We run our own fleet of light robot arms indoors, and our own technicians repair them. I want one hollow-shaft joint actuator for all the arms: a self-contained unit that bolts between two links and needs only power and CAN. We'd build about 1,000 a year.

It has to give 9.6 N m continuously, 34 N m in short peaks when starting and stopping, and reach 294 deg/s. The usual load is 5 kg held 0.2 m from the axis. The bus is 48 V, with 150 W continuous per joint. Half a turn each way is enough. Cables for the next joints, a bundle up to 10 mm thick, must run through the middle without rubbing on anything fast. Keep it within 80 mm diameter, 90 mm length including whatever sticks out, and 1 kg. Play at the output should stay under one arcminute. The joint must know its angle at switch-on without a homing run. If power goes, the usual load must stay where it is. Our emergency stop simply cuts the supply to the joints, and the robot's supply can take braking energy back.

Power and CAN daisy-chain from joint to joint, so I need two XT30 plugs and two 3-pin, 1.25 mm GH sockets on the back. The links aren't drilled yet; tell us the pattern, but use M3, which we stock. The rooms are dry, up to 35 °C, with no washdown. Electronics are what we expect to swap most, so that should be a bench job with hand tools that doesn't open the gearbox.

**Design reasoning**

**What the arm asks of the axis**

The usual load gives 5 × 9.81 × 0.2 = 9.8 N m, slightly over the 9.6 N m continuous rating, so that rating has no reserve. Peaks are 34 N m. At 294 deg/s the output turns at 49 rpm. The same link can also tilt the joint, so the output bearing should survive at least 34 N m across the axis.

**Getting 34 N m past a cable bundle**

A direct-drive motor is the simplest hollow joint. With a 60 mm air gap filling all 90 mm of length, at a generous 30 kPa of shear, it gives 2π × 0.03² × 0.09 × 30,000 = 15 N m. That is too little.

A planetary reducer needs a hollow sun of about 20 mm pitch diameter. With a 64 mm ring gear, one stage gives 4.2:1 and three give 74:1. Tooth play of 0.03 mm at 32 mm radius is already 3 arcminutes. A motor beside the gear fails on room: 50 mm beside 70 mm is 120 mm.

I choose a coaxial strain wave set, size 14, with 200 and 202 teeth. The flexspline is fixed and the ring gear is the output, so the ratio is 202 / 2 = 101. It is rated 9.6 N m and 34 N m peak. Its hat shape leaves room inside, where the motor housing's seal nose sits with 0.45 mm of radial clearance.

**The reducer's bearing is also the flange**

A crossed roller bearing, 38 × 70 × 15.1 mm, carries the output. Its 74 N m tilting rating is 2.2 times the peak. Its outer ring is the fixed flange and sets the 70 mm diameter.

The output link takes eight M3 screws on a 44 mm circle, in four pairs: 30° within a pair, 60° between pairs. At 2 kN preload and 0.15 friction they hold 8 × 2,000 × 0.15 × 0.022 = 53 N m. The fixed link takes six M3 screws on a 64 mm circle at 45° spacing. The other two positions hold the joint together, and their 5.5 × 3 mm heads need pockets in the link. Those two alone hold only 2 × 2,000 × 0.15 × 0.032 = 19 N m, so full torque is allowed only with the link's six screws in. The six hold the link to 58 N m; all eight hold the joint together to 77 N m.

**Motor current and speed**

I assume 65 % gear efficiency and 0.05 N m of seal and bearing drag, both to be tested.

- Continuous: 9.6 / (101 × 0.65) + 0.05 = 0.20 N m. At 0.089 N m/A that is 2.2 A, against 3.6 A rated.
- Peak: 34 / (101 × 0.65) + 0.05 = 0.57 N m, or 6.4 A. The bridges and leads are sized for 8 A over 2 s.
- Speed: 49 × 101 = 4,950 rpm. The line voltage crest is 0.089 / √3 × 518 × √2 = 38 V, which fits under 48 V. A 24 V bus would limit the joint to about 185 deg/s.

A frameless 50 mm motor does this and leaves its centre open. Its stator is bonded into the housing and its rotor onto the shaft.

**Three speeds round one bore**

The motor shaft's 16.25 mm bore moves at 4.2 m/s at full speed, which would wear through cable insulation. An aluminium tube with a 12 mm bore therefore turns with the output inside it, 0.35 mm clear all round. It is pressed into the output plate and slides in a small bearing in the rear cover.

The shaft is 42CrMo4, because a seal lip runs on it and two bearings sit on it; its bore sets its size, not torque. Two 25 × 32 × 4 mm bearings carry it. The front one is bonded in the housing and takes the cam's thrust, estimated at 50 N both ways. The rear one slides under a wave washer, so heat cannot jam the pair.

A lip seal on each side of the cam keeps grease from the motor, encoder and brake. A larger one closes the main bearing.

**Holding the load when the bus dies**

A brake at the output would need the full 9.8 N m. On the motor shaft it needs about 0.1 N m. A spring-applied brake of 0.3 N m holds 0.3 × 101 = 30 N m at the output. That is three times the usual load but less than the 34 N m peak.

When the stop cuts the supply, a latch on the board lets the brake's springs close it below 20 V. A falling load can keep the bus alive, so the latch also trips above 54 V. It works whatever the controller does.

**Knowing the angle at switch-on**

An encoder on the output alone would steer the motor badly: each arcminute of play or wind-up is 1/60 × 101 × 10 = 17 electrical degrees with ten pole pairs. I put an absolute ring encoder on the motor shaft, with a turn counter fed by a 3.6 V cell in the robot. If the cell dies, the joint loses its turn count, and the encoder never sees wind-up in the gear. A second encoder on the tube would cure both, at the price of another ring, board and some length.

The magnet stands 1.3 mm from the board, so a 1 mm sensor leaves 0.3 mm. Six turned faces set this gap without shims. Each is held to ±0.02 mm, which can take up 0.12 mm; the front bearing's width and axial play and the magnet's and the sensor's own tolerances take more. The gap left must be worked out from the makers' limits before release.

**Drive board and leads**

The ring-shaped drive board sits last, under the cover. Each phase has two leads and two 5 A plug ways, 10 A against 8 A. The leads follow the wall through slots to plugs on the board's outer face. The encoder board plugs straight into the drive board.

The six power transistors press on the cover through a 25 × 4 mm pad, 3.1 mm thick when squeezed. At 3 W/m K that is 0.0031 / (3 × 0.0001) = 10 K per watt. Continuous current at 35 °C must be tested.

There is no brake chopper, since the robot takes the energy back, and no inrush limiter, so the plugs must not be mated live.

**Shells turned from bar**

The housings, cover, plate, tube, carrier and encoder hub are turned from 6061-T6. Castings would still need every bearing seat and pilot machined, which does not pay at 1,000 a year. Turning asks for round shapes with their critical seats cut in one chucking. Windows, pockets and slots are milled.

**Putting it together, taking it apart**

The shaft seal and the stator go in first, then the shaft with its rotor and bearings. A centring sleeve holds the shaft on the reducer's axis while the front bearing's compound sets. The brake goes on released, with 12 V on its coil, so the shaft can centre its disc. It is then closed, and the shaft is turned until its square slides in. Brake housing, encoder, reducer, cam, output plate with tube, drive board and cover follow.

For service, four screws free the cover. Two plugs and three screws free the drive board, and three more the encoder board. The reducer comes out from the front. The stator and front shaft bearing are bonded, so they are a workshop job.

**Checking against the brief**

The model that follows still lacks the second encoder asked for below, and the robot's stop its bleed resistor; both hold up the joint's release.

- Diameter 80 mm: met, 70. Length 90 mm: met, 81.6 over the power plugs; the robot's mating plugs and cable bends come on top. If these count too, which the buyer must say, they share the last 8.4 mm with the second encoder.
- Mass 1 kg: met. Adding up the pieces gives about 0.86 kg.
- 9.6 N m continuous: met by gear and motor current, but heat is open. At full speed 104 − 49 = 55 W stay in gear, seals and bearings; the temperature at 35 °C must be calculated for the arm's duty, then tested.
- 5 kg at 0.2 m: missed by 2 % as a continuous load. The gear's rating is for turning: at 9.8 N m without pause its bearing keeps (9.6 / 9.81)³ = 94 % of its rated life. Standing still wears nothing, but the drive must close the brake for long holds, to spare the motor. The miss stays open: the buyer must accept that life, or a gear rated for 9.81 N m must replace this one.
- 34 N m peak: met with all link screws in, but exactly at the gear's limit, so the drive's current limit must be set from the tested efficiency.
- 294 deg/s: met at 48 V unloaded. Whether the winding's drop under load fits into the other 10 V is still to be calculated.
- 150 W: not shown yet. Rated torque at full speed takes 0.20 × 518 ≈ 104 W at the shaft. The brake's 4 W and the losses of motor and drive, yet to be added up, must fit into the other 46 W. Peak torque at full speed would take about 295 W, so the two belong together only briefly, if at all.
- 10 mm bundle: met, 12 mm bore throughout.
- Half a turn each way: met. There is no mechanical stop, so software must protect the cables.
- One arcminute of play: to be tested.
- Angle at switch-on: met while the robot's cell is alive.
- Load held without power: met once the brake has closed, 30 N m against 9.8. The sag while it closes is to be tested.
- Stop by cutting the supply: missed, since the cut alone may not stop the arm in time. The latch acts only once the bus leaves 20 to 54 V, and other joints on the same bus may delay that. There is no separate safety input. As it opens, the robot's stop must also switch a bleed resistor across the joints' side of the bus, strong enough to pull it below 20 V against the whole arm's braking power. That power has to be worked out and the stop tested; each arm gains a relay contact and a resistor.
- XT30, CAN and M3: met. An XT30 carries 15 A, so one chain feeds four joints at a full 150 W (3.1 A each); a longer one needs a second feed. Peaks near 295 W take over 6 A each, so the arm's motion must settle how many may coincide.
- Only power and CAN needed: missed, since the turn counter's cell needs a lead of its own. The second encoder must go onto the tube to replace the cell, its ring removable from the rear so that it traps no board, with the last angle saved in the drive to tell the two ends of travel apart; 90 − 81.6 = 8.4 mm of length is left for it.
- Dry rooms: met. The connector windows are open, so dust can enter.
- Electronics swap: met; the gearbox stays closed. The swap cuts off the cell or, once that is gone, loses the angle saved in the drive, so the joint must be zeroed again, and a new drive board needs its firmware loaded.

design.py (build123d, millimetres) builds the pieces and their assembly, and ends with product, the parts list, where each made piece names the folder of its shop programs. Its other words: bodies: what moves as one, the first standing still; joins: how the copies of a body hold; joints: a tree, each at 0 in the pose drawn; flexible: thin and springy; couples: gears, screws, belts and cables; cables: drawn only; order: each copy with the way it comes from, and how far; show: about six seconds of the product at work; stands: false if it is held, hung or bolted down; mounted: what a wall, door or bench holds; yearly: how many are made in a year; spec: the ratings, loads, sizes and flows of such a product; drives: what moves each axis; tools: tool points with their payload; unit: two parts of one bought reducer or screw; tolerances: datums, sizes and fits that matter, by piece. Part 1 of 2:

FILE: design.py
"""Hollow shaft strain wave joint actuator, 70 mm, 101:1, with power-off brake and one encoder.

Machined pieces, gear, motor and brake are drawn about the z axis, with z measured from the output face toward the rear.
Angles run anticlockwise as seen from the rear: from a ring screw on the fixed pieces, from a plate screw on the output.
"""
import math

from build123d import *


# ---------------------------------------------------------------- general
FLANGE_D, BODY_D, BORE_D = 70, 60, 12
LENGTH, OVERALL = 77.6, 81.6
RING_ANGLE, OUTPUT_ANGLE = 31, -53
EDGE, SMALL_EDGE, LEAD_IN = 0.3, 0.2, 0.5
PILOT_PLAY, COVER_PLAY, GLUE_PLAY = 0.03, 0.05, 0.05
GEAR_PLAY, BEARING_GRIP = 0.01, 0.006   # on the reducer's ground pilots; journals in the middle of k5, for thin C3 bearings
RETAINER_PLAY, SLIDE_PLAY, SEAL_GRIP = 0.03, 0.015, 0.2     # in a bearing's bonded or sliding bore; on a seal's rim
PITCH = {1.6: 0.35, 2: 0.4, 2.5: 0.45, 3: 0.5}
CLEARANCE = {1.6: 1.8, 2: 2.2, 2.5: 2.7, 3: 3.5}
SINK_D = 4.5                            # countersink for ISO 10642 M2

# ---------------------------------------------------------------- output plate
PLATE_D, PLATE_T, BORE_CHAMFER = 49.8, 5, 0.7
OUTPUT_PCD = 44                         # 8 x M3 in four pairs: the size 14 strain wave unit's output pattern
PLATE_SCREW_ANGLES = range(0, 360, 90)
LOAD_ANGLES = [a for a in range(0, 360, 30) if a not in PLATE_SCREW_ANGLES]
POCKET_R, POCKET_DEPTH, POCKET_MOUTH_R = 3.2, 2.6, 2
PLATE_PILOT_D, PLATE_PILOT_H = 37, 0.8
TUBE_END_D, TUBE_END_Z = 14, 77.4
TUBE_SEAT_D, TUBE_GRIP, TUBE_Z, TUBE_BOSS_D = 15.5, 0.04, 1.2, 20       # the tube is pressed in from behind
TUBE_D, PLATE_END_Z = TUBE_SEAT_D + TUBE_GRIP, PLATE_T + PLATE_PILOT_H

# ---------------------------------------------------------------- strain wave gear and crossed roller bearing, size 14
FLEX_TEETH, SPLINE_TEETH = 200, 202
RATIO = SPLINE_TEETH / (SPLINE_TEETH - FLEX_TEETH)
PITCH_D, FLEX_BORE, FLEX_WALL, DIAPHRAGM_T = 35.5, 34.5, 0.21, 0.28
WAVE = PITCH_D / FLEX_TEETH             # the cam lifts the flexspline by one module
MESH_Z, MESH_W = 6.1, 6
SPLINE_D, SPLINE_END_Z = 50, 9.5
RING_Z, BRIM_Z, FLANGE_Z = 10.5, 24.6, 27
FLANGE_PCD = 64                         # 8 x M3 at 45 degrees: the size 14 unit's fixed pattern
FLANGE_ANGLES, FLANGE_SINK_D = range(0, 360, 45), 3.5
RING_SCREW_ANGLES = (0, 180)
BRIM_BORE = 48                          # centres the flexspline on the motor housing
SPIGOT_D, SPIGOT_BORE, SPIGOT_H = 53, 50, 1.6                          # on the brim: centres the outer ring
SPLINE_SCREW_ANGLES, SPLINE_SCREW_Z, SPLINE_THREAD = (45, 225), 7, 4.5  # hold the circular spline while the cam goes in
INNER_RING_D, INNER_RING_BORE, OUTPUT_THREAD = 49, 38, 6
ROLLER_PCD, ROLLER_D, ROLLER_Z, ROLLERS = 50, 4, 19.6, 36
SEAL_D, SEAL_Z, SEAL_W = 57, 10.9, 4
BRIM_ORING, PLATE_ORING = (56, 1), (38, 0.8)                           # bore and cord
SPLINE_ORING, CORNER_GROOVE = (37.8, 0.6), 0.85                        # in the chamfer between spline and inner ring
GROOVE_WIDTH, GROOVE_DEPTH = 1.4, 0.75  # an O-ring's groove, in cords
CAM_D, CAM_SCREW_Z, FLEX_BALL_D, FLEX_BALLS = 25.5, 9.3, 2.8, 23
CAM_Z, CAM_PILOT_L = MESH_Z + 0.2, 3
CAM_NOSE_Z, CAM_NOSE_BORE = 2.6, 22.5                                  # the track of the plate's lip seal
HEAD_ROOM_D = 3.2                       # counterbore for an M1.6 head

# ---------------------------------------------------------------- motor
FLANGE_END_Z, HOUSING_END_Z = 35, 43
STATOR_D, STATOR_BORE, STACK_Z, STACK_L, SLOTS = 50, 36.2, 33.2, 8.6, 18
COIL_D, COIL_L, STATOR_TOOTH_W = 48.8, 16, 2.8
COIL_Z = STACK_Z - (COIL_L - STACK_L) / 2
ROTOR_D, YOKE_D, ROTOR_BORE, ROTOR_L, POLES = 35.4, 32.6, 30, 11.5, 20
ROTOR_Z = STACK_Z - (ROTOR_L - STACK_L) / 2
WALL_FRONT_Z, WALL_REAR_Z = 25.5, COIL_Z - 1                               # the housing's front wall
NOSE_D, NOSE_Z, BOSS_D = 33.6, 19.2, 35                                    # seal and bearing bosses
SHAFT_SEAL, SHAFT_SEAL_Z = (24, 30, 4), 20                                 # one on each side of the cam
PLATE_SEAL_Z = PLATE_END_Z - SHAFT_SEAL[2]
SHAFT_BEARING, FRONT_BEARING_Z, REAR_BEARING_Z = (25, 32, 4), 26.8, 43.6   # size 6705
FRONT_SHOULDER_Z, WASHER_Z = FRONT_BEARING_Z + SHAFT_BEARING[2], REAR_BEARING_Z + SHAFT_BEARING[2]
SHAFT_Z, SHAFT_END_Z, SHAFT_BORE, SHAFT_TAIL_D = 12.8, 60.6, 16.25, 24.8
SHAFT_SHOULDER_D, COLLAR_D, COLLAR_W = 27, 31.5, 0.6
RELIEF_W, RELIEF_DEPTH = 0.7, 0.25                                         # run-out for the wheel
CLIP_GROOVE_D, CLIP_GROOVE_W, CLIP_T, CLIP_LAND = 23.9, 1.3, 1.2, 0.8      # retaining ring for a 25 mm shaft
CLIP_Z = FRONT_BEARING_Z - CLIP_GROOVE_W
SQUARE, SQUARE_Z, SQUARE_END_Z, SQUARE_PLAY = 22.5, 55.5, 58.1, 0.1        # drives the brake disc
HUB_PILOT_D, HUB_PILOT_Z = 22.2, 58.7                                      # a full round that leads the disc in and centres the hub
SHAFT_PCD, SHAFT_ANGLES = 19.2, range(45, 360, 90)                         # M1.6 in both ends, for cam and encoder hub
SHAFT_THREAD, SHAFT_DRILL = 3.2, 4.4                                       # tapped 2 d deep; the screws go in 2.5

# ---------------------------------------------------------------- brake, carrier and brake housing
SHELL_BORE = 58
CARRIER_Z, CARRIER_WEB_Z, BRAKE_Z, CARRIER_END_Z = 42, COIL_Z + COIL_L + 1, 48.8, 49.3
TIE_PCD, TIE_THREAD, TIE_DRILL = 54, 5.6, 7
CARRIER_SCREW_ANGLES = [60 + 90 * k for k in range(4)]
HOUSING_SCREW_ANGLES = [30 + 90 * k for k in range(4)]
DOWEL_D, DOWEL_L, DOWEL_ANGLE, DOWEL_DEPTH = 2, 8, 180, 4                  # clocks the carrier, captive in two blind holes
DOWEL_DRILL_D, DOWEL_PLAY = 1.85, 0.4
BRAKE_D, BRAKE_BORE, BRAKE_PCD, BRAKE_BODY_L = 46, 28, 42, 6.5
BRAKE_GAP, BRAKE_PLATE_T, BRAKE_DISC_D, BRAKE_DISC_T = 0.15, 1.2, 38, 1.4
BRAKE_COIL = (31.2, 38.4, 5)                                               # bore, outside, length
BRAKE_SPRING_D, BRAKE_SPRING_SEAT, BRAKE_POST_D = 2.4, 4.5, 2.6
BRAKE_SCREW_ANGLES = range(45, 360, 90)
BRAKE_SPRING_ANGLES = [a - 22.5 for a in BRAKE_SCREW_ANGLES]
BRAKE_POST_ANGLES = [a + 22.5 for a in BRAKE_SCREW_ANGLES]
WASHER, WASHER_ROOM_D, WASHER_ROOM_L = (29.5, 32.8), 33, 2                 # bore, outside; captive between carrier and brake
POLE_Z = BRAKE_Z + BRAKE_BODY_L
DISC_Z = POLE_Z + BRAKE_GAP + BRAKE_PLATE_T
WEB_Z, WEB_REAR_Z, WEB_BORE = 59.8, 61.3, 28.5
COVER_Z, DECK_Z = 61.5, 63.4
MOTOR_LEAD_ANGLE, BRAKE_LEAD_ANGLE, LEAD_R = 0, 90, 26.3
CARRIER_SLOT = (25, 5, 20, MOTOR_LEAD_ANGLE)                               # radius, width, length, angle: passes the motor plug
WEB_SLOTS = [(LEAD_R, 3.8, 18, MOTOR_LEAD_ANGLE), (LEAD_R, 3.8, 7, BRAKE_LEAD_ANGLE)]
SLOT_CORNER = 1.6

# ---------------------------------------------------------------- encoder
HUB_Z, HUB_FLANGE_Z, MAGNET_Z, HUB_END_Z = 58.8, 61.7, 62.7, 63.5
HUB_D, HUB_SKIRT_D, HUB_SCREW_Z = 36, 27, 62.1
MASTER_R, NONIUS_R = 15.6, 12                                              # 32 and 31 pole pairs; master poles 1.5 wide
MAGNET = (22.4, 34.5, 1)                                                   # bore, outside, thickness
ENCODER_WELL_D, ENCODER_SEAT_D, ENCODER_LIP = 37, 48.4, 0.8
ENCODER_D, ENCODER_BORE, ENCODER_T, ENCODER_Z = 47, 18, 1, 65
ENCODER_PCD, ENCODER_ANGLES = 41.5, range(0, 360, 120)
GAP_BAND = 0.02                                                            # plus or minus, on each turned face that sets the sensor's gap
LINK_AT, LINK_PITCH, LINK_PIN = (0, 13.6), 1.27, 0.4                       # 2 x 4 pins from board to board
LINK_SHROUD, LINK_SOCKET, LINK_FLOOR = (5, 7, 3.6), (3.1, 5.4, 3.2), 1
LINK_FOOT, LINK_CONTACT = (2.1, LINK_PIN, 0.15), 0.8

# ---------------------------------------------------------------- drive board and rear cover
BOARD_D, BOARD_BORE, BOARD_T, STANDOFF_L = 57.8, 17, 1.6, 7
BOARD_Z = DECK_Z + STANDOFF_L
BOARD_TOP_Z = BOARD_Z + BOARD_T
COVER_PCD = 54.5
COVER_SCREW_ANGLES = [51.7 + 90 * k for k in range(4)]
COVER_T, COVER_BORE, COVER_EDGE = 1.5, 15.2, 0.4
SKIRT_BORE = 58.4                                                          # clears screw heads and spacers
COVER_BOSS_D, LUG_R, LUG_FILLET, LEDGE_D = 23.2, 2.2, 2.2, 57.4
TUBE_BEARING, TUBE_BEARING_Z = (15, 21, 4), 72.6                           # size 6702
TUBE_FLOAT = 0.6                                                           # the tube slides in its bearing
STANDOFF_AF, STANDOFF_STUD, STANDOFF_THREAD = 3.5, 3, 4.5
STANDOFF_PCD, STANDOFF_ANGLES = 52.8, (70, 180, 310)                       # one stands by the power plugs
SCREW_NOTCH_W, LEAD_NOTCH_R, LEAD_NOTCH_WS = 3, 23.7, (14, 4)              # the board's rim clears cover screws and leads
BRIDGE_Y, SWITCH_H, HEAT_PAD = -18, 1, (25, 4)                             # the row of six transistors and their pad
POWER_X, POWER_Y, POWER_PITCH = -18.2, 4, 5                                # two XT30 plugs
POWER_HOLE_D = 1.8
POWER_WINDOW = [(-23.9, -7.4, 1.5), (-11.9, -7.4, 3.5), (-11.9, 7.4, 3.5), (-23.9, 7.4, 1.5)]   # x, y, corner radius
SIGNAL_ANGLE, CAN_RADII = 131, (21.6, 14.6)                                # two 3-pin sockets of 1.25 mm pitch
SIGNAL_WINDOW = [(-4.3, 12, 1.3), (4.8, 12, 1.3), (5.1, 16.4, 0.8), (10.8, 15.9, 1.3),
                 (12.1, 23.1, 1.8), (4.5, 24.3, 8), (-4.3, 24.3, 1.3)]     # across and along the CAN sockets' line
BATTERY_AT = (7.6, 20.2, -5)                                               # across, along, turned; 2 pins of 1 mm pitch
SERVICE_ANGLE, SERVICE_AT = 51.7, (0.8, 21.8, 0)                           # 3 pins of 1 mm pitch
SERVICE_WINDOW = [(-2.3, 19.6, 1.3), (3.9, 19.6, 1.3), (3.9, 24.7, 1.3), (-2.3, 24.7, 1.3)]
LAMP_AT, LAMP_D = (8.6, 15.2), 2
MOTOR_MOUTH_R, MOTOR_PITCH, BRAKE_MOUTH_R = 21.2, 2, 21                    # sockets under the cover, facing the rim
MOTOR_SOCKET, BRAKE_SOCKET = (16, 7.6, 2), (4, 4.25, 2.9)                  # width, depth, height
PLUG_OUT, PLUG_GRIP, LEAD_BOW = 1.5, 0.04, 2.5


# ================================================================ sections and helpers
def polar(r, angle):
    return r * math.cos(math.radians(angle)), r * math.sin(math.radians(angle))


def circle_of(pcd, angles, z=0):
    """Places on a bolt circle, each turned with its angle."""
    return [Rot(0, 0, a) * Pos(pcd / 2, 0, z) for a in angles]


def section(outside, inside):
    """A turned piece's outside and inside, each from front to rear, as (diameter, z); a third number chamfers that corner."""
    corners, sides = outside + inside[::-1], ([], [])
    for k, (d, z, *chamfer) in enumerate(corners):
        points = [(d, z)]
        if chamfer:
            points = []
            for d1, z1, *_ in (corners[k - 1], corners[(k + 1) % len(corners)]):
                share = chamfer[0] / math.hypot((d1 - d) / 2, z1 - z)
                points.append((d + (d1 - d) * share, z + (z1 - z) * share))
        sides[k >= len(outside)].extend(points)
    return sides[0], sides[1][::-1]


def half(outside, inside):
    """The half section to revolve."""
    out, bore = section(outside, inside)
    with BuildSketch(Plane.XZ) as sketch:
        Polygon(*[(d / 2, z) for d, z in out[::-1] + bore][::-1], align=None)
    return sketch.sketch


def band(bore, d, z, length, *edge):
    """The half section of a plain ring."""
    return half([(d, z, *edge), (d, z + length, *edge)], [(bore, z, *edge), (bore, z + length, *edge)])


def groove(oring):
    """Inner and outer diameter and depth of an O-ring's face groove."""
    bore, cord = oring
    return bore + cord - GROOVE_WIDTH * cord, bore + cord + GROOVE_WIDTH * cord, GROOVE_DEPTH * cord


def drilled(steps, point=True):
    """A stepped hole that runs from z = 0 toward -z: (diameter, depth) along its wall, and the drill's point."""
    d, depth = steps[-1]
    tip = depth + point * d / 2 / math.tan(math.radians(59))
    with BuildPart() as hole:
        with BuildSketch(Plane.XZ):
            Polygon((0, 0), (0, -tip), *[(d / 2, -depth) for d, depth in steps[::-1]], align=None)
        revolve(axis=Axis.Z)
    return hole.part


def tapped(size, thread, depth):
    core = size - PITCH[size]
    return drilled([(size, 0), (size, thread), (core, thread), (core, depth)])


def reamed(d, depth):
    return drilled([(d, 0), (d, depth), (DOWEL_DRILL_D, depth), (DOWEL_DRILL_D, depth + 1)])


def sunk(d, mouth, depth):
    return drilled([(mouth, 0), (d, (mouth - d) / 2), (d, depth)], point=False)


def counterbored(seat, depth):
    """For an M1.6 cap screw."""
    return drilled([(HEAD_ROOM_D, 0), (HEAD_ROOM_D, seat), (CLEARANCE[1.6], seat), (CLEARANCE[1.6], depth)], point=False)


def rounded(corners):
    """A window's outline from its corners and their radii."""
    with BuildSketch() as sketch:
        Polygon(*[c[:2] for c in corners], align=None)
        for x, y, r in corners:
            fillet(sketch.vertices().sort_by_distance((x, y, 0))[0], r)
    return sketch.sketch


def along(angle, across=0, radius=0, turned=0):
    """A place whose y axis points outward at that angle."""
    return Rot(0, 0, angle - 90) * Pos(across, radius) * Rot(0, 0, turned)


def lead_slot(radius, width, length, angle):
    """A slot that follows the wall."""
    spread = length / radius / 2
    with BuildSketch() as sketch:
        Circle(radius + width / 2)
        Circle(radius - width / 2, mode=Mode.SUBTRACT)
        Polygon((0, 0), *[polar(2 * radius, angle + side * math.degrees(spread)) for side in (-1, 1)], align=None, mode=Mode.INTERSECT)
        fillet([v for v in sketch.vertices() if math.dist((v.X, v.Y), polar(radius, angle)) > width], SLOT_CORNER)
    return sketch.sketch


FLIP = Rot(180, 0, 0)
ON_FLOOR = (Align.CENTER, Align.CENTER, Align.MIN)

PLATE = ([(PLATE_D, 0), (PLATE_D, PLATE_T, EDGE), (PLATE_PILOT_D - PILOT_PLAY, PLATE_T), (PLATE_PILOT_D - PILOT_PLAY, PLATE_END_Z, EDGE)],
         [(BORE_D, 0, BORE_CHAMFER), (BORE_D, TUBE_Z), (TUBE_SEAT_D, TUBE_Z), (TUBE_SEAT_D, PLATE_END_Z, EDGE)])
PLATE_SEAL_SEAT = ([(SHAFT_SEAL[1], PLATE_SEAL_Z), (SHAFT_SEAL[1], PLATE_END_Z - EDGE), (SHAFT_SEAL[1] + 2 * EDGE, PLATE_END_Z)],
                   [(TUBE_BOSS_D, PLATE_SEAL_Z), (TUBE_BOSS_D, PLATE_END_Z)])

TUBE = ([(TUBE_D, TUBE_Z, EDGE), (TUBE_D, TUBE_BEARING_Z - TUBE_FLOAT), (TUBE_BEARING[0] - SLIDE_PLAY, TUBE_BEARING_Z - TUBE_FLOAT),
         (TUBE_BEARING[0] - SLIDE_PLAY, TUBE_BEARING_Z + TUBE_BEARING[2] - 0.5), (TUBE_END_D, TUBE_END_Z - 0.5), (TUBE_END_D, TUBE_END_Z)],
        [(BORE_D, TUBE_Z, SMALL_EDGE), (BORE_D, TUBE_END_Z, EDGE)])

HOUSING = ([(NOSE_D, NOSE_Z, LEAD_IN), (NOSE_D, WALL_FRONT_Z), (BRIM_BORE - SLIDE_PLAY, WALL_FRONT_Z, EDGE),
            (BRIM_BORE - SLIDE_PLAY, FLANGE_Z), (FLANGE_D, FLANGE_Z, EDGE), (FLANGE_D, FLANGE_END_Z, LEAD_IN),
            (BODY_D, FLANGE_END_Z), (BODY_D, HOUSING_END_Z, SMALL_EDGE)],
           [(SHAFT_SHOULDER_D, NOSE_Z), (SHAFT_SHOULDER_D, SHAFT_SEAL_Z), (SHAFT_SEAL[1], SHAFT_SEAL_Z),
            (SHAFT_SEAL[1], FRONT_BEARING_Z, EDGE), (SHAFT_BEARING[1] + RETAINER_PLAY, FRONT_BEARING_Z),
            (SHAFT_BEARING[1] + RETAINER_PLAY, FRONT_SHOULDER_Z, EDGE), (STATOR_D - 1, FRONT_SHOULDER_Z),
            (STATOR_D - 1, STACK_Z), (STATOR_D, STACK_Z), (STATOR_D, CARRIER_Z, EDGE),
            (SHELL_BORE, CARRIER_Z), (SHELL_BORE, HOUSING_END_Z, SMALL_EDGE)])

JOURNAL_D, SHAFT_PILOT_D = SHAFT_BEARING[0] + BEARING_GRIP, HUB_PILOT_D - PILOT_PLAY
RELIEF_D = SHAFT_BEARING[0] - 2 * RELIEF_DEPTH
TRACK_D, TRACK_END_Z = SHAFT_SEAL[0] - GEAR_PLAY, CLIP_Z - CLIP_LAND - LEAD_IN
SHAFT = ([(TRACK_D, SHAFT_Z, LEAD_IN), (TRACK_D, TRACK_END_Z), (JOURNAL_D, TRACK_END_Z + LEAD_IN), (JOURNAL_D, FRONT_SHOULDER_Z),
          (SHAFT_SHOULDER_D, FRONT_SHOULDER_Z), (SHAFT_SHOULDER_D, ROTOR_Z - COLLAR_W), (COLLAR_D, ROTOR_Z - COLLAR_W),
          (COLLAR_D, ROTOR_Z), (ROTOR_BORE - GLUE_PLAY, ROTOR_Z), (ROTOR_BORE - GLUE_PLAY, ROTOR_Z + ROTOR_L, EDGE),
          (SHAFT_SHOULDER_D, ROTOR_Z + ROTOR_L), (SHAFT_SHOULDER_D, REAR_BEARING_Z), (JOURNAL_D, REAR_BEARING_Z),
          (JOURNAL_D, WASHER_Z), (SHAFT_TAIL_D, WASHER_Z + LEAD_IN), (SHAFT_TAIL_D, SQUARE_END_Z),
          (SHAFT_PILOT_D, HUB_PILOT_Z), (SHAFT_PILOT_D, SHAFT_END_Z, EDGE)],
         [(SHAFT_BORE, SHAFT_Z, EDGE), (SHAFT_BORE, SHAFT_END_Z, EDGE)])
SHAFT_GROOVES = [(RELIEF_D, FRONT_SHOULDER_Z - RELIEF_W, RELIEF_W), (RELIEF_D, REAR_BEARING_Z, RELIEF_W),
                 (CLIP_GROOVE_D, CLIP_Z, CLIP_GROOVE_W)]      # diameter, z, width

CARRIER_BOSS_Z = REAR_BEARING_Z + 0.1
CARRIER = ([(SHELL_BORE - SLIDE_PLAY, CARRIER_Z, EDGE), (SHELL_BORE - SLIDE_PLAY, CARRIER_END_Z, LEAD_IN)],
           [(STATOR_D, CARRIER_Z, SMALL_EDGE), (STATOR_D, CARRIER_BOSS_Z), (SHAFT_BEARING[1] + SLIDE_PLAY, CARRIER_BOSS_Z, EDGE),
            (SHAFT_BEARING[1] + SLIDE_PLAY, BRAKE_Z - WASHER_ROOM_L), (WASHER_ROOM_D, BRAKE_Z - WASHER_ROOM_L), (WASHER_ROOM_D, BRAKE_Z, SMALL_EDGE),
            (BRAKE_D, BRAKE_Z), (BRAKE_D, CARRIER_END_Z, SMALL_EDGE)])

BRAKE_HOUSING = ([(BODY_D, HOUSING_END_Z, SMALL_EDGE), (BODY_D, COVER_Z, SMALL_EDGE), (SKIRT_BORE - COVER_PLAY, COVER_Z),
                  (SKIRT_BORE - COVER_PLAY, DECK_Z, EDGE), (ENCODER_SEAT_D, DECK_Z), (ENCODER_SEAT_D, ENCODER_Z + ENCODER_LIP)],
                 [(SHELL_BORE, HOUSING_END_Z, SMALL_EDGE), (SHELL_BORE, WEB_Z), (WEB_BORE, WEB_Z), (WEB_BORE, WEB_REAR_Z),
                  (ENCODER_WELL_D, WEB_REAR_Z), (ENCODER_WELL_D, ENCODER_Z), (ENCODER_D, ENCODER_Z),
                  (ENCODER_D, ENCODER_Z + ENCODER_LIP, EDGE)])

HUB = ([(HUB_SKIRT_D, HUB_Z, SMALL_EDGE), (HUB_SKIRT_D, HUB_FLANGE_Z), (HUB_D, HUB_FLANGE_Z), (HUB_D, HUB_END_Z)],
       [(HUB_PILOT_D, HUB_Z, SMALL_EDGE), (HUB_PILOT_D, SHAFT_END_Z), (SHAFT_BORE, SHAFT_END_Z), (SHAFT_BORE, HUB_SCREW_Z),
        (MAGNET[0], HUB_SCREW_Z), (MAGNET[0], MAGNET_Z), (MAGNET[1] + GLUE_PLAY, MAGNET_Z), (MAGNET[1] + GLUE_PLAY, HUB_END_Z, EDGE)])

TUBE_BEARING_END_Z = TUBE_BEARING_Z + TUBE_BEARING[2]
COVER = ([(BODY_D, COVER_Z, SMALL_EDGE), (BODY_D, LENGTH, COVER_EDGE)],
         [(SKIRT_BORE, COVER_Z, SMALL_EDGE), (SKIRT_BORE, TUBE_BEARING_Z), (TUBE_BEARING[1] + RETAINER_PLAY, TUBE_BEARING_Z, EDGE),
          (TUBE_BEARING[1] + RETAINER_PLAY, TUBE_BEARING_END_Z),
          (TUBE_BEARING[1] - 1.6, TUBE_BEARING_END_Z), (TUBE_BEARING[1] - 1.6, TUBE_BEARING_END_Z + RELIEF_DEPTH),
          (COVER_BORE, TUBE_BEARING_END_Z + RELIEF_DEPTH), (COVER_BORE, LENGTH, COVER_EDGE)])


def plate_face():
    """The output face: a disc with four screw pockets that open to the rim."""
    with BuildSketch() as face:
        Circle(PLATE_D / 2)
        with Locations(*circle_of(OUTPUT_PCD, PLATE_SCREW_ANGLES)):
            Circle(POCKET_R, mode=Mode.SUBTRACT)
        fillet([v for v in face.vertices() if abs(math.hypot(v.X, v.Y) - PLATE_D / 2) < 0.01], POCKET_MOUTH_R)
    return face.sketch


def cover_room():
    """The room for the board's parts inside the cover, between the four screw lugs."""
    with BuildSketch() as room:
        Circle(LEDGE_D / 2)
        with Locations(*circle_of(COVER_PCD, COVER_SCREW_ANGLES)):
            Circle(LUG_R, mode=Mode.SUBTRACT)
        fillet([v for v in room.vertices() if abs(math.hypot(v.X, v.Y) - LEDGE_D / 2) < 0.01 and abs(v.Y) > 0.01], LUG_FILLET)
    return room.sketch


def cover_windows():
    return [rounded(POWER_WINDOW), along(SIGNAL_ANGLE) * rounded(SIGNAL_WINDOW), along(SERVICE_ANGLE) * rounded(SERVICE_WINDOW)]


# ================================================================ made pieces
def make_output_plate():
    """Output flange; its back holds the tube, and the lip seal that runs on the cam's nose."""
    with BuildPart() as plate:
        extrude(plate_face(), POCKET_DEPTH)
        chamfer(plate.faces().sort_by(Axis.Z)[0].edges(), SMALL_EDGE)
        revolve(half([(PLATE_D, POCKET_DEPTH)] + PLATE[0][1:], [(TUBE_SEAT_D, POCKET_DEPTH), PLATE[1][-1]]), Axis.Z)
        with Locations(FLIP):
            add(drilled([(BORE_D + 2 * BORE_CHAMFER, 0), (BORE_D, BORE_CHAMFER), (BORE_D, TUBE_Z), (TUBE_SEAT_D, TUBE_Z), (TUBE_SEAT_D, POCKET_DEPTH)], point=False), mode=Mode.SUBTRACT)
        revolve(half(*PLATE_SEAL_SEAT), Axis.Z, mode=Mode.SUBTRACT)
        with Locations(*[p * FLIP for p in circle_of(OUTPUT_PCD, LOAD_ANGLES)]):
            add(sunk(CLEARANCE[3], CLEARANCE[3] + SMALL_EDGE, PLATE_T), mode=Mode.SUBTRACT)
        with Locations(*circle_of(OUTPUT_PCD, PLATE_SCREW_ANGLES)):
            Hole(CLEARANCE[2.5] / 2)
    return plate.part


def make_output_tube():
    """Shields the user's cables from the motor shaft."""
    with BuildPart() as tube:
        revolve(half(*TUBE), Axis.Z)
    return tube.part


def make_motor_housing():
    """Carries the reducer on its flange, the stator in its bore, and the shaft's seal and front bearing in its wall."""
    inner, outer, depth = groove(BRIM_ORING)
    with BuildPart() as housing:
        revolve(half(*HOUSING), Axis.Z)
        revolve(band(BOSS_D, STATOR_D - 1, WALL_REAR_Z, FRONT_SHOULDER_Z - WALL_REAR_Z), Axis.Z, mode=Mode.SUBTRACT)
        revolve(band(inner, outer, FLANGE_Z, depth), Axis.Z, mode=Mode.SUBTRACT)
        with Locations(*circle_of(FLANGE_PCD, FLANGE_ANGLES)):
            Hole(3 / 2)
        with Locations(*circle_of(FLANGE_PCD, FLANGE_ANGLES, FLANGE_END_Z)):
            add(drilled([(FLANGE_SINK_D, 0)]), mode=Mode.SUBTRACT)
        with Locations(*circle_of(TIE_PCD, CARRIER_SCREW_ANGLES + HOUSING_SCREW_ANGLES, CARRIER_Z)):
            add(tapped(2, TIE_THREAD, TIE_DRILL), mode=Mode.SUBTRACT)
        with Locations(*circle_of(TIE_PCD, [DOWEL_ANGLE], CARRIER_Z)):
            add(reamed(DOWEL_D, DOWEL_DEPTH), mode=Mode.SUBTRACT)
    return housing.part


def make_motor_shaft():
    """From the front: cam pilot and seal track, retaining ring, bearing, rotor seat, bearing, brake square, encoder pilot."""
    with BuildPart() as shaft:
        revolve(half(*SHAFT), Axis.Z)
        for d, z, width in SHAFT_GROOVES:
            revolve(band(d, COLLAR_D, z, width), Axis.Z, mode=Mode.SUBTRACT)
        with BuildSketch(Plane.XY.offset(SQUARE_Z)):
            Circle(COLLAR_D)
            Rectangle(SQUARE, SQUARE, mode=Mode.SUBTRACT)
        extrude(amount=SHAFT_END_Z - SQUARE_Z, mode=Mode.SUBTRACT)
        with Locations(*[p * FLIP for p in circle_of(SHAFT_PCD, SHAFT_ANGLES, SHAFT_Z)], *circle_of(SHAFT_PCD, SHAFT_ANGLES, SHAFT_END_Z)):
            add(tapped(1.6, SHAFT_THREAD, SHAFT_DRILL), mode=Mode.SUBTRACT)
    return shaft.part


def make_brake_carrier():
    """The motor's rear shield: the rear bearing slides in it; it holds the brake and centres the brake housing."""
    with BuildPart() as carrier:
        revolve(half(*CARRIER), Axis.Z)
        revolve(band(BOSS_D, STATOR_D, CARRIER_BOSS_Z, CARRIER_WEB_Z - CARRIER_BOSS_Z), Axis.Z, mode=Mode.SUBTRACT)
        with Locations(*circle_of(TIE_PCD, CARRIER_SCREW_ANGLES + HOUSING_SCREW_ANGLES)):
            Hole(CLEARANCE[2] / 2)
        with Locations(*[p * FLIP for p in circle_of(TIE_PCD, [DOWEL_ANGLE], CARRIER_Z)]):
            add(reamed(DOWEL_D + PILOT_PLAY, DOWEL_L - DOWEL_DEPTH + DOWEL_PLAY), mode=Mode.SUBTRACT)
        with Locations(*[p * FLIP for p in circle_of(BRAKE_PCD, BRAKE_SCREW_ANGLES, CARRIER_WEB_Z)]):
            add(sunk(CLEARANCE[2], SINK_D, BRAKE_Z - CARRIER_WEB_Z), mode=Mode.SUBTRACT)
        extrude(lead_slot(*CARRIER_SLOT), CARRIER_END_Z, mode=Mode.SUBTRACT)
    return carrier.part


def make_brake_housing():
    """A thin sleeve round the brake; its web seats the encoder board and takes the drive board's spacers and the cover's screws."""
    with BuildPart() as housing:
        revolve(half(*BRAKE_HOUSING), Axis.Z)
        with Locations(*circle_of(TIE_PCD, HOUSING_SCREW_ANGLES)):
            Hole(CLEARANCE[2] / 2)
        with Locations(*circle_of(COVER_PCD, COVER_SCREW_ANGLES), *circle_of(STANDOFF_PCD, STANDOFF_ANGLES), *circle_of(ENCODER_PCD, ENCODER_ANGLES)):
            Hole(2 / 2)
        for slot in WEB_SLOTS:
            extrude(lead_slot(*slot), DECK_Z, mode=Mode.SUBTRACT)
    return housing.part


def make_encoder_hub():
    with BuildPart() as hub:
        revolve(half(*HUB), Axis.Z)
        with Locations(*circle_of(SHAFT_PCD, SHAFT_ANGLES, HUB_SCREW_Z)):
            Hole(CLEARANCE[1.6] / 2)
    return hub.part


def make_rear_cover():
    """A cup with the connector windows; its rim is screwed down on the brake housing, clear of the board, and its boss holds the tube's bearing."""
    with BuildPart() as cover:
        revolve(half(*COVER), Axis.Z)
        with BuildSketch(Plane.XY.offset(TUBE_BEARING_Z)):
            add(cover_room())
            Circle(COVER_BOSS_D / 2, mode=Mode.SUBTRACT)
        extrude(amount=LENGTH - COVER_T - TUBE_BEARING_Z, mode=Mode.SUBTRACT)
        with BuildSketch(Plane.XY.offset(LENGTH)):
            add(cover_windows())
            with Locations(LAMP_AT):
                Circle(LAMP_D / 2)
        extrude(amount=-COVER_T, mode=Mode.SUBTRACT)
        mouths = cover.faces().sort_by(Axis.Z)[-1].inner_wires()
        chamfer([e for w in mouths if len(w.edges()) > 1 for e in w.edges()], SMALL_EDGE)
        with Locations(*circle_of(COVER_PCD, COVER_SCREW_ANGLES, LENGTH)):
            add(sunk(CLEARANCE[2], SINK_D, LENGTH - TUBE_BEARING_Z), mode=Mode.SUBTRACT)
    return cover.part


def drive_board_outline():
    """A ring, notched for the four cover screws and for the leads of motor and brake."""
    with BuildSketch() as outline:
        Circle(BOARD_D / 2)
        Circle(BOARD_BORE / 2, mode=Mode.SUBTRACT)
        with Locations(*circle_of(COVER_PCD + 4, COVER_SCREW_ANGLES)):
            SlotCenterToCenter(4, SCREW_NOTCH_W, mode=Mode.SUBTRACT)
        for angle, width in zip((MOTOR_LEAD_ANGLE, BRAKE_LEAD_ANGLE), LEAD_NOTCH_WS):
            with Locations(along(angle, 0, LEAD_NOTCH_R)):
                RectangleRounded(width, BOARD_D / 2, SLOT_CORNER, align=(Align.CENTER, Align.MIN), mode=Mode.SUBTRACT)
    return outline.sketch


POWER_PINS = [(POWER_X + side * POWER_PITCH / 2, y) for y in (POWER_Y, -POWER_Y) for side in (1, -1)]


def make_drive_board():
    with BuildPart() as board:
        extrude(drive_board_outline(), BOARD_T)
        with Locations(*POWER_PINS):
            Hole(POWER_HOLE_D / 2)
        with Locations(*circle_of(STANDOFF_PCD, STANDOFF_ANGLES)):
            Hole(CLEARANCE[2] / 2)
    return board.part


def encoder_board_outline():
    with BuildSketch() as outline:
        Circle(ENCODER_D / 2 - 0.1)
        Circle(ENCODER_BORE / 2, mode=Mode.SUBTRACT)
    return outline.sketch


def make_encoder_board():
    with BuildPart() as board:
        extrude(encoder_board_outline(), ENCODER_T)
        with Locations(*circle_of(ENCODER_PCD, ENCODER_ANGLES)):
            Hole(CLEARANCE[2] / 2)
    return board.part


# ================================================================ bought: strain wave gear
def make_flexspline():
    """Hat type, drawn round and with a plain band for its teeth"""
    wall, band_end, spigot = FLEX_BORE + 2 * FLEX_WALL, MESH_Z + MESH_W, SPIGOT_D - GEAR_PLAY
    with BuildPart() as flex:
        revolve(half([(PITCH_D, MESH_Z, SMALL_EDGE), (PITCH_D, band_end), (wall, band_end + 1), (wall, BRIM_Z - 0.5), (wall + 1, BRIM_Z),
                      (SPIGOT_BORE, BRIM_Z), (SPIGOT_BORE, BRIM_Z - SPIGOT_H), (spigot, BRIM_Z - SPIGOT_H, EDGE), (spigot, BRIM_Z),
                      (FLANGE_D, BRIM_Z, EDGE), (FLANGE_D, FLANGE_Z, EDGE)],
                     [(FLEX_BORE, MESH_Z), (FLEX_BORE, BRIM_Z + DIAPHRAGM_T, 0.65), (BRIM_BORE, BRIM_Z + DIAPHRAGM_T), (BRIM_BORE, FLANGE_Z, EDGE)]), Axis.Z)
        with Locations(*circle_of(FLANGE_PCD, FLANGE_ANGLES)):
            Hole(CLEARANCE[3] / 2)
    return flex.part


def make_circular_spline():
    """The output ring gear; its teeth are left out"""
    inner, outer, depth = groove(PLATE_ORING)
    pilot, mesh = INNER_RING_BORE - GEAR_PLAY, PITCH_D + 0.1
    with BuildPart() as spline:
        revolve(half([(SPLINE_D, PLATE_T, EDGE), (SPLINE_D, SPLINE_END_Z, EDGE), (pilot, SPLINE_END_Z), (pilot, MESH_Z + MESH_W, EDGE)],
                     [(PLATE_PILOT_D, PLATE_T, 0.1), (PLATE_PILOT_D, MESH_Z), (mesh, MESH_Z), (mesh, MESH_Z + MESH_W, EDGE)]), Axis.Z)
        revolve(band(inner, outer, PLATE_T, depth), Axis.Z, mode=Mode.SUBTRACT)
        with Locations(*circle_of(OUTPUT_PCD, LOAD_ANGLES)):
            Hole(CLEARANCE[3] / 2)
        with Locations(*circle_of(OUTPUT_PCD, PLATE_SCREW_ANGLES)):
            Hole(CLEARANCE[2.5] / 2)
        with Locations(*[p * FLIP for p in circle_of(OUTPUT_PCD, SPLINE_SCREW_ANGLES, PLATE_T)]):
            add(counterbored(SPLINE_SCREW_Z - PLATE_T, SPLINE_END_Z - PLATE_T), mode=Mode.SUBTRACT)
    return spline.part


def oval(d):
    """A circle of that diameter as the cam leaves it: full size along x, two lifts less along y."""
    with BuildSketch() as sketch:
        Ellipse(d / 2, d / 2 - 2 * WAVE)
    return sketch.sketch


def make_wave_generator():
    """The oval cam, with a hardened nose for the plate's seal, a shoulder for its bearing and a pilot over the shaft's end."""
    pilot_end = SHAFT_Z + CAM_PILOT_L
    with BuildPart() as cam:
        with BuildSketch(Plane.XY.offset(CAM_Z)):
            add(oval(CAM_D))
            Circle(SHAFT_BORE / 2, mode=Mode.SUBTRACT)
        extrude(amount=MESH_Z + MESH_W - CAM_Z)
        revolve(half([(CAM_D + 1.5, MESH_Z + MESH_W), (CAM_D + 1.5, pilot_end, EDGE)],
                     [(SHAFT_BORE, MESH_Z + MESH_W), (SHAFT_BORE, SHAFT_Z), (SHAFT_SEAL[0], SHAFT_Z), (SHAFT_SEAL[0], pilot_end, EDGE)]), Axis.Z)
        with Locations(*[p * FLIP for p in circle_of(SHAFT_PCD, SHAFT_ANGLES, CAM_Z)]):
            add(counterbored(CAM_SCREW_Z - CAM_Z, SHAFT_Z - CAM_Z), mode=Mode.SUBTRACT)
        revolve(half([(TRACK_D, CAM_NOSE_Z, LEAD_IN), (TRACK_D, CAM_Z)], [(CAM_NOSE_BORE, CAM_NOSE_Z), (CAM_NOSE_BORE, CAM_Z)]), Axis.Z)
    return cam.part


def make_flexible_bearing():
    """Two thin races bent oval by the cam, with balls and cage."""
    outside, middle = FLEX_BORE - 0.04, MESH_Z + MESH_W / 2
    track = (outside + CAM_D) / 2
    with BuildPart() as bearing:
        with BuildSketch(Plane.XY.offset(CAM_Z)):
            for d, mode in ((outside, Mode.ADD), (track + 2.5, Mode.SUBTRACT), (track - 2.3, Mode.ADD), (CAM_D, Mode.SUBTRACT)):
                add(oval(d), mode=mode)
        extrude(amount=MESH_Z + MESH_W - CAM_Z)
        with BuildSketch(Plane.XY.offset(middle + 0.6)):
            add(oval(track + 1.2))
            add(oval(track - 1.2), mode=Mode.SUBTRACT)
        extrude(amount=1.8)
        turns = [2 * math.pi * k / FLEX_BALLS for k in range(FLEX_BALLS)]
        with Locations(*[Pos(track / 2 * math.cos(t), (track / 2 - 2 * WAVE) * math.sin(t), middle) * Rot(0, 0, math.degrees(t) + 90) for t in turns]):
            Sphere(FLEX_BALL_D / 2)
    return bearing.part


# ================================================================ bought: bearings and seals
VEE = ROLLER_D / math.sqrt(2)           # half the diagonal of the rollers' square track
INNER_RING_THREADS = [(3, LOAD_ANGLES, OUTPUT_THREAD), (2.5, PLATE_SCREW_ANGLES, OUTPUT_THREAD), (1.6, SPLINE_SCREW_ANGLES, SPLINE_THREAD)]


def make_outer_ring():
    """The crossed roller bearing's black outer ring, which is the joint's fixed flange."""
    inner, outer, depth = groove(BRIM_ORING)
    bore, seat_z = ROLLER_PCD + 1, BRIM_Z - SPIGOT_H - SMALL_EDGE
    with BuildPart() as ring:
        revolve(half([(FLANGE_D, RING_Z, EDGE), (FLANGE_D, BRIM_Z, EDGE)],
                     [(SEAL_D, RING_Z, EDGE), (SEAL_D, SEAL_Z + SEAL_W), (bore, SEAL_Z + SEAL_W), (bore, ROLLER_Z - VEE + 0.5),
                      (ROLLER_PCD + 2 * VEE, ROLLER_Z), (bore, ROLLER_Z + VEE - 0.5), (bore, seat_z), (SPIGOT_D, seat_z), (SPIGOT_D, BRIM_Z, EDGE)]), Axis.Z)
        revolve(band(inner, outer, BRIM_Z - depth, depth), Axis.Z, mode=Mode.SUBTRACT)
        with Locations(*[p * FLIP for p in circle_of(FLANGE_PCD, FLANGE_ANGLES, RING_Z)]):
            add(sunk(CLEARANCE[3], CLEARANCE[3] + 2 * SMALL_EDGE, BRIM_Z - RING_Z), mode=Mode.SUBTRACT)
    return ring.part


def make_inner_ring():
    with BuildPart() as ring:
        revolve(half([(INNER_RING_D, SPLINE_END_Z, EDGE), (INNER_RING_D, ROLLER_Z - VEE + 0.5), (ROLLER_PCD - 2 * VEE, ROLLER_Z),
                      (INNER_RING_D, ROLLER_Z + VEE - 0.5), (INNER_RING_D, BRIM_Z - 1, EDGE)],
                     [(INNER_RING_BORE, SPLINE_END_Z, CORNER_GROOVE), (INNER_RING_BORE, BRIM_Z - 1, EDGE)]), Axis.Z)
        for size, angles, depth in INNER_RING_THREADS:
            with Locations(*[p * FLIP for p in circle_of(OUTPUT_PCD, angles, SPLINE_END_Z)]):
                add(tapped(size, depth, depth + 1), mode=Mode.SUBTRACT)
    return ring.part


def make_cross_rollers():
    """Rollers that lean to each side in turn, and the spacers between them."""
    places = circle_of(ROLLER_PCD, [360 * k / ROLLERS for k in range(ROLLERS)], ROLLER_Z)
    with BuildPart() as rollers:
        revolve(band(ROLLER_PCD - 1.2, ROLLER_PCD + 1.2, ROLLER_Z - 0.6, 1.2), Axis.Z)
        with Locations(*[p * Rot(0, 45 if k % 2 else -45, 0) for k, p in enumerate(places)]):
            Cylinder(ROLLER_D / 2 - 0.01, ROLLER_D - 0.2)
    return rollers.part


def make_lip_seal(shaft, d, width):
    """Its closed face is at z = 0; the lip is drawn 0.1 into its shaft."""
    wall, mid = (d - shaft) / 8, (d + shaft) / 2
    with BuildPart() as seal:
        revolve(half([(d + SEAL_GRIP, 0, SMALL_EDGE), (d + SEAL_GRIP, width, SMALL_EDGE), (d - 2 * wall, width), (d - 2 * wall, wall),
                      (shaft + 2.4 * wall, wall), (shaft + 2.2 * wall, width - 0.6)],
                     [(shaft + 0.3, 0), (shaft + 0.9, width / 3), (shaft - 0.2, width - 1.4), (shaft + 0.8, width - 0.6)]), Axis.Z)
        revolve(band(mid + wall, mid + 1.6 * wall, 0, 0.15), Axis.Z, mode=Mode.SUBTRACT)
    return seal.part


def make_bearing_inner(bore, d, width):
    """Inner ring of a thin ball bearing, with its balls."""
    track, ball = (bore + d) / 2, (d - bore) * 0.28
    count = int(track * math.pi / ball / 2)
    with BuildPart() as ring:
        revolve(band(bore, track - 0.8 * ball, 0, width, SMALL_EDGE), Axis.Z)
        with Locations(*circle_of(track, [360 * k / count for k in range(count)], width / 2)):
            Sphere(ball / 2)
    return ring.part


def make_bearing_outer(bore, d, width):
    """Outer ring with its raceway and two shields."""
    track, ball = (bore + d) / 2, (d - bore) * 0.28
    with BuildPart() as ring:
        revolve(band(track + 0.8 * ball, d, 0, width, SMALL_EDGE), Axis.Z)
        with Locations((0, 0, width / 2)):
            Torus(track / 2, ball / 2 + 0.01, mode=Mode.SUBTRACT)
        for z in (0.2, width - 0.4):
            revolve(band(track - 0.8 * ball + 0.3, track + ball, z, 0.2), Axis.Z)
    return ring.part


def make_oring(bore, cord):
    with BuildPart() as ring:
        Torus((bore + cord) / 2, cord / 2)
    return ring.part


def make_wave_washer(waves=4, thickness=0.3, steps=36):
    """Preloads the shaft's bearings with about 25 N, from the brake's back; drawn 0.1 into each of its seats."""
    rise, (bore, d) = (BRAKE_Z - WASHER_Z + 0.2 - thickness) / 2, WASHER
    with BuildPart() as washer:
        for k in range(steps + 1):
            with BuildSketch(Plane.XZ.rotated((0, 0, 360 / waves / steps * k))):
                with Locations(((bore + d) / 4, rise * math.cos(2 * math.pi * k / steps))):
                    Rectangle((d - bore) / 2, thickness)
        wave = loft(mode=Mode.PRIVATE)
        with PolarLocations(0, waves):
            add(wave)
    return washer.part


def make_retaining_ring():
    with BuildPart() as ring:
        revolve(band(CLIP_GROOVE_D, SHAFT_SHOULDER_D, 0, CLIP_T), Axis.Z, 345)
    return ring.part


# ================================================================ bought: frameless motor
SHOE_D, STATOR_YOKE_D = STATOR_BORE + 1.2, STATOR_D - 3.6


def make_stator_core():
    """A stack of insulated 0.35 mm laminations, drawn as one solid"""
    with BuildPart() as core:
        with BuildSketch(Plane.XY.offset(STACK_Z)):
            Circle((STATOR_D - GLUE_PLAY) / 2)
            Circle(STATOR_YOKE_D / 2, mode=Mode.SUBTRACT)
            Circle(SHOE_D / 2)
            with PolarLocations((SHOE_D + STATOR_YOKE_D) / 4, SLOTS):
                Rectangle((STATOR_YOKE_D - SHOE_D) / 2 + 1, STATOR_TOOTH_W)
            with PolarLocations(SHOE_D / 2, SLOTS, 180 / SLOTS):
                Rectangle(2, 1.4, mode=Mode.SUBTRACT)
            Circle(STATOR_BORE / 2, mode=Mode.SUBTRACT)
        extrude(amount=STACK_L)
    return core.part


def make_stator_winding():
    """One coil on each tooth, and the ring that joins them into three phases."""
    with BuildPart() as coil:
        with BuildSketch(Plane.YZ.offset(SHOE_D / 2 + 0.1)):
            with Locations((0, STACK_Z + STACK_L / 2 - 0.1)):
                RectangleRounded(6.2, COIL_L - 0.2, 2.6)
            with Locations((0, STACK_Z + STACK_L / 2)):
                Rectangle(STATOR_TOOTH_W, STACK_L, mode=Mode.SUBTRACT)
        extrude(amount=4.1)
    with BuildPart() as winding:
        revolve(band(SHOE_D + 3, COIL_D, COIL_Z + COIL_L - 0.8, 0.8), Axis.Z)
        with PolarLocations(0, SLOTS):
            add(coil.part)
    return winding.part


def make_rotor():
    """A steel yoke with twenty magnets."""
    with BuildPart() as rotor:
        with BuildSketch(Plane.XY.offset(ROTOR_Z)):
            Circle(ROTOR_D / 2)
            with PolarLocations(YOKE_D / 2 + 1, POLES):
                Rectangle(2, 0.8, mode=Mode.SUBTRACT)
            Circle(ROTOR_BORE / 2, mode=Mode.SUBTRACT)
        extrude(amount=ROTOR_L)
    return rotor.part


# ================================================================ bought: power-off brake, drawn closed
BRAKE_LEAD_Z, BRAKE_THREAD = POLE_Z - BRAKE_COIL[2] / 2, 4

def make_brake_body():
    with BuildPart() as body:
        revolve(band(BRAKE_BORE, BRAKE_D - PILOT_PLAY, BRAKE_Z, BRAKE_BODY_L, SMALL_EDGE), Axis.Z)
        revolve(band(*BRAKE_COIL[:2], POLE_Z - BRAKE_COIL[2], BRAKE_COIL[2]), Axis.Z, mode=Mode.SUBTRACT)
        with Locations(*[p * FLIP for p in circle_of(BRAKE_PCD, BRAKE_SCREW_ANGLES, BRAKE_Z)]):
            add(tapped(2, BRAKE_THREAD, BRAKE_THREAD + 1), mode=Mode.SUBTRACT)
        with Locations(*circle_of(BRAKE_PCD, BRAKE_SPRING_ANGLES, POLE_Z)):
            Hole(BRAKE_SPRING_D / 2 + 0.1, BRAKE_SPRING_SEAT)
        with Locations(*circle_of(BRAKE_PCD, [BRAKE_LEAD_ANGLE], BRAKE_LEAD_Z)):
            Box(5, 2.6, 1.6, mode=Mode.SUBTRACT)
    return body.part


def make_brake_coil():
    with BuildPart() as coil:
        revolve(band(*BRAKE_COIL[:2], POLE_Z - BRAKE_COIL[2], BRAKE_COIL[2] - 0.3), Axis.Z)
    return coil.part


def make_brake_spring():
    """Free length 7, fitted 4.65."""
    with BuildPart() as spring:
        revolve(band(BRAKE_SPRING_D - 0.8, BRAKE_SPRING_D, 0, BRAKE_SPRING_SEAT + BRAKE_GAP), Axis.Z)
    return spring.part


def make_brake_armature():
    with BuildPart() as armature:
        revolve(band(BRAKE_BORE, BRAKE_D - 0.4, POLE_Z + BRAKE_GAP, BRAKE_PLATE_T), Axis.Z)
        with BuildSketch(Plane.XY.offset(POLE_Z)):
            with Locations(*circle_of(BRAKE_PCD + 2, BRAKE_POST_ANGLES)):
                SlotCenterToCenter(2, BRAKE_POST_D + 0.1)
        extrude(amount=2 * BRAKE_PLATE_T, mode=Mode.SUBTRACT)
    return armature.part


def make_brake_disc():
    """Slides on the shaft's square; its hole has a lead-in on both sides."""
    with BuildPart() as disc:
        with BuildSketch(Plane.XY.offset(DISC_Z)):
            Rectangle(SQUARE + SQUARE_PLAY, SQUARE + SQUARE_PLAY)
            Circle(SHAFT_TAIL_D / 2 + SQUARE_PLAY, mode=Mode.INTERSECT)
        drive = extrude(amount=BRAKE_DISC_T, mode=Mode.PRIVATE)
        revolve(band(BORE_D, BRAKE_DISC_D, DISC_Z, BRAKE_DISC_T), Axis.Z)
        add(drive, mode=Mode.SUBTRACT)
        chamfer([e for f in disc.faces().filter_by(Plane.XY) for e in f.inner_wires()[0].edges()], EDGE)
    return disc.part


def make_brake_end_plate():
    with BuildPart() as plate:
        revolve(band(BRAKE_BORE + 1, BRAKE_D - 0.4, DISC_Z + BRAKE_DISC_T, BRAKE_PLATE_T), Axis.Z)
        with Locations(*circle_of(BRAKE_PCD, BRAKE_POST_ANGLES, POLE_Z)):
            Cylinder(BRAKE_POST_D / 2, DISC_Z + BRAKE_DISC_T - POLE_Z, align=ON_FLOOR)
    return plate.part


def make_magnet_ring():
    with BuildPart() as ring:
        revolve(band(MAGNET[0], MAGNET[1], MAGNET_Z, MAGNET[2]), Axis.Z)
    return ring.part


def make_heat_pad():
    """Leads the half bridges' heat into the cover; 3.5 thick when free, drawn as squeezed."""
    with BuildPart() as pad:
        Box(*HEAT_PAD, LENGTH - COVER_T - BOARD_TOP_Z - SWITCH_H, align=ON_FLOOR)
    return pad.part


# ================================================================ bought: fasteners, all fitted with medium threadlocker
def make_cap_screw(size, length, head, height, key):
    with BuildPart() as screw:
        Cylinder(head / 2, height, align=ON_FLOOR)
        chamfer(screw.edges().sort_by(Axis.Z)[-1], size / 10)
        with Locations((0, 0, -length)):
            Cylinder(size / 2, length, align=ON_FLOOR)
        chamfer(screw.edges().sort_by(Axis.Z)[0], size * 0.12)
        with BuildSketch(Plane.XY.offset(height)):
            RegularPolygon(key / 2, 6, major_radius=False)
        extrude(amount=-0.55 * height, mode=Mode.SUBTRACT)
    return screw.part


def make_m2_screw(length):
    return make_cap_screw(2, length, 3.8, 2, 1.5)


def make_small_screw(length):
    return make_cap_screw(1.6, length, 3, 1.6, 1.5)


def make_sunk_screw(length):
    with BuildPart() as screw:
        add(drilled([(4.48, 0), (2, 1.24), (2, length - 0.2), (1.6, length)], point=False))
        with BuildSketch():
            RegularPolygon(1.3 / 2, 6, major_radius=False)
        extrude(amount=-0.88, mode=Mode.SUBTRACT)
    return screw.part


def make_pan_screw(length):
    with BuildPart() as screw:
        Cylinder(2, 1.6, align=ON_FLOOR)
        fillet(screw.edges().sort_by(Axis.Z)[-1], 0.85)
        add(drilled([(2, 0), (2, length - 0.24), (1.52, length)], point=False))
        with BuildSketch(Plane.XY.offset(1.6)):
            Rectangle(2, 0.45)
            Rectangle(0.45, 2)
        extrude(amount=-0.88, mode=Mode.SUBTRACT)
    return screw.part


def make_dowel():
    with BuildPart() as dowel:
        Cylinder(DOWEL_D / 2, DOWEL_L, align=ON_FLOOR)
        chamfer(dowel.edges().filter_by(GeomType.CIRCLE), SMALL_EDGE)
    return dowel.part


def make_standoff():
    with BuildPart() as standoff:
        with BuildSketch():
            RegularPolygon(STANDOFF_AF / 2, 6, major_radius=False, rotation=30)
        extrude(amount=STANDOFF_L)
        add(drilled([(2, 0), (2, STANDOFF_STUD - 0.2), (1.6, STANDOFF_STUD)], point=False))
        with Locations((0, 0, STANDOFF_L)):
            Hole(1, STANDOFF_THREAD)
    return standoff.part


# ================================================================ bought: connectors, each standing on z = 0
def make_power_plug():
    """XT30 male shell; the bevelled end keys it."""
    height = OVERALL - BOARD_TOP_Z
    with BuildPart() as plug:
        with BuildSketch() as outline:
            Polygon((-5.1, -2.6), (3.4, -2.6), (5.1, -1.1), (5.1, 1.1), (3.4, 2.6), (-5.1, 2.6), align=None)
            fillet(outline.vertices(), 0.8)
        extrude(amount=height)
        with BuildSketch(Plane.XY.offset(height)):
            add(outline.sketch)
            offset(amount=-0.55)
        extrude(amount=-6.4, mode=Mode.SUBTRACT)
        with GridLocations(POWER_PITCH, 0, 2, 1):
            Hole(0.8)
        with BuildSketch():     # the waisted opening between the contacts
            Rectangle(2.6, 3)
            with GridLocations(POWER_PITCH, 0, 2, 1):
                Circle(1.8, mode=Mode.SUBTRACT)
        extrude(amount=height, mode=Mode.SUBTRACT)
    return plug.part


def make_power_pin():
    """A slit 2 mm contact with its solder tail."""
    floor, tip = OVERALL - BOARD_TOP_Z - 6.4, OVERALL - BOARD_TOP_Z - 0.8
    with BuildPart() as pin:
        with Locations((0, 0, tip)):
            add(drilled([(1.2, 0), (2, 0.5), (2, tip - floor), (1.6, tip - floor), (1.6, tip + BOARD_T + 1)], point=False))
            Box(0.25, 3, 6, mode=Mode.SUBTRACT)
            Box(3, 0.25, 6, mode=Mode.SUBTRACT)
    return pin.part


def make_can_socket():
    """Upright, three pins at 1.25 mm, with the latch's pocket toward +y."""
    with BuildPart() as socket:
        Box(7, 4.25, 4.25, align=ON_FLOOR)
        with BuildSketch(Plane.XY.offset(4.25)):
            with Locations((0, -0.7)):
                Rectangle(4.6, 1.9)
            with Locations((0, 0.9)):
                Rectangle(3, 1.4)
            with Locations((-2.3, 1.3), (2.3, 1.3)):
                Rectangle(0.8, 0.8)
        extrude(amount=-3.4, mode=Mode.SUBTRACT)
        with Locations((0, -0.8, 0)), GridLocations(1.25, 0, 3, 1):
            Box(0.2, 0.7, 3.2, align=ON_FLOOR)
    return socket.part


def make_service_socket(pins):
    """Upright, pins at 1 mm, keyed by two grooves."""
    with BuildPart() as socket:
        Box(pins + 2, 2.9, 4.25, align=ON_FLOOR)
        with BuildSketch(Plane.XY.offset(4.25)):
            Rectangle(pins + 0.6, 2)
            with Locations((0, -0.4)):
                Rectangle(pins + 1.3, 0.7)
        extrude(amount=-3.2, mode=Mode.SUBTRACT)
        with Locations((0, 0.3, 0)), GridLocations(1, 0, pins, 1):
            Box(0.2, 0.6, 3, align=ON_FLOOR)
    return socket.part


def make_side_socket(width, depth, height):
    """Side entry: its mouth is at y = 0 and faces +y; a rib keys the plug."""
    with BuildPart() as socket:
        Box(width, depth, height, align=(Align.CENTER, Align.MAX, Align.MIN))
        with Locations((0, 0, height / 2)):
            Box(width - 1.2, 2 * (depth - 1.2), height - 0.6, mode=Mode.SUBTRACT)
        with Locations((width / 2 - 0.6, 0, 0.3)):
            Box(0.4, depth - 1.2, 0.4, align=(Align.MAX, Align.MAX, Align.MIN))
    return socket.part


def make_lead_plug(width, depth, height):
    with BuildPart() as plug:
        with Locations((0, 0, height / 2)):
            Box(width - 1.2 + PLUG_GRIP, depth - 1.2, height - 0.6, align=(Align.CENTER, Align.MAX, Align.CENTER))
            Box(width, PLUG_OUT, height - 0.2, align=(Align.CENTER, Align.MIN, Align.CENTER))
        with Locations((width / 2 - 1, 0, 0.3)):
            Box(1, depth - 1.2, 0.4, align=(Align.MIN, Align.MAX, Align.MIN), mode=Mode.SUBTRACT)
    return plug.part


LINK_WAYS = [Rot(0, 0, turn) * Pos(LINK_PITCH / 2, (k - 1.5) * LINK_PITCH) for turn in (0, 180) for k in range(4)]
FOOT_OUT = (Align.MIN, Align.CENTER, Align.MIN)


def make_encoder_pin():
    with BuildPart() as pin:
        Box(LINK_PIN, LINK_PIN, LINK_SHROUD[2] - 0.7, align=ON_FLOOR)
        chamfer(pin.faces().sort_by(Axis.Z)[-1].edges(), LINK_PIN / 4)
        Box(*LINK_FOOT, align=FOOT_OUT)
    return pin.part


def make_encoder_contact():
    """A box contact, drawn a little into the pin that it grips."""
    with BuildPart() as contact:
        Box(LINK_CONTACT, LINK_CONTACT, LINK_SOCKET[2] - EDGE, align=ON_FLOOR)
        with Locations((0, 0, LINK_FLOOR)):
            Box(LINK_PIN - PLUG_GRIP, LINK_PIN - PLUG_GRIP, LINK_SOCKET[2], align=ON_FLOOR, mode=Mode.SUBTRACT)
        Box(*LINK_FOOT, align=FOOT_OUT)
    return contact.part
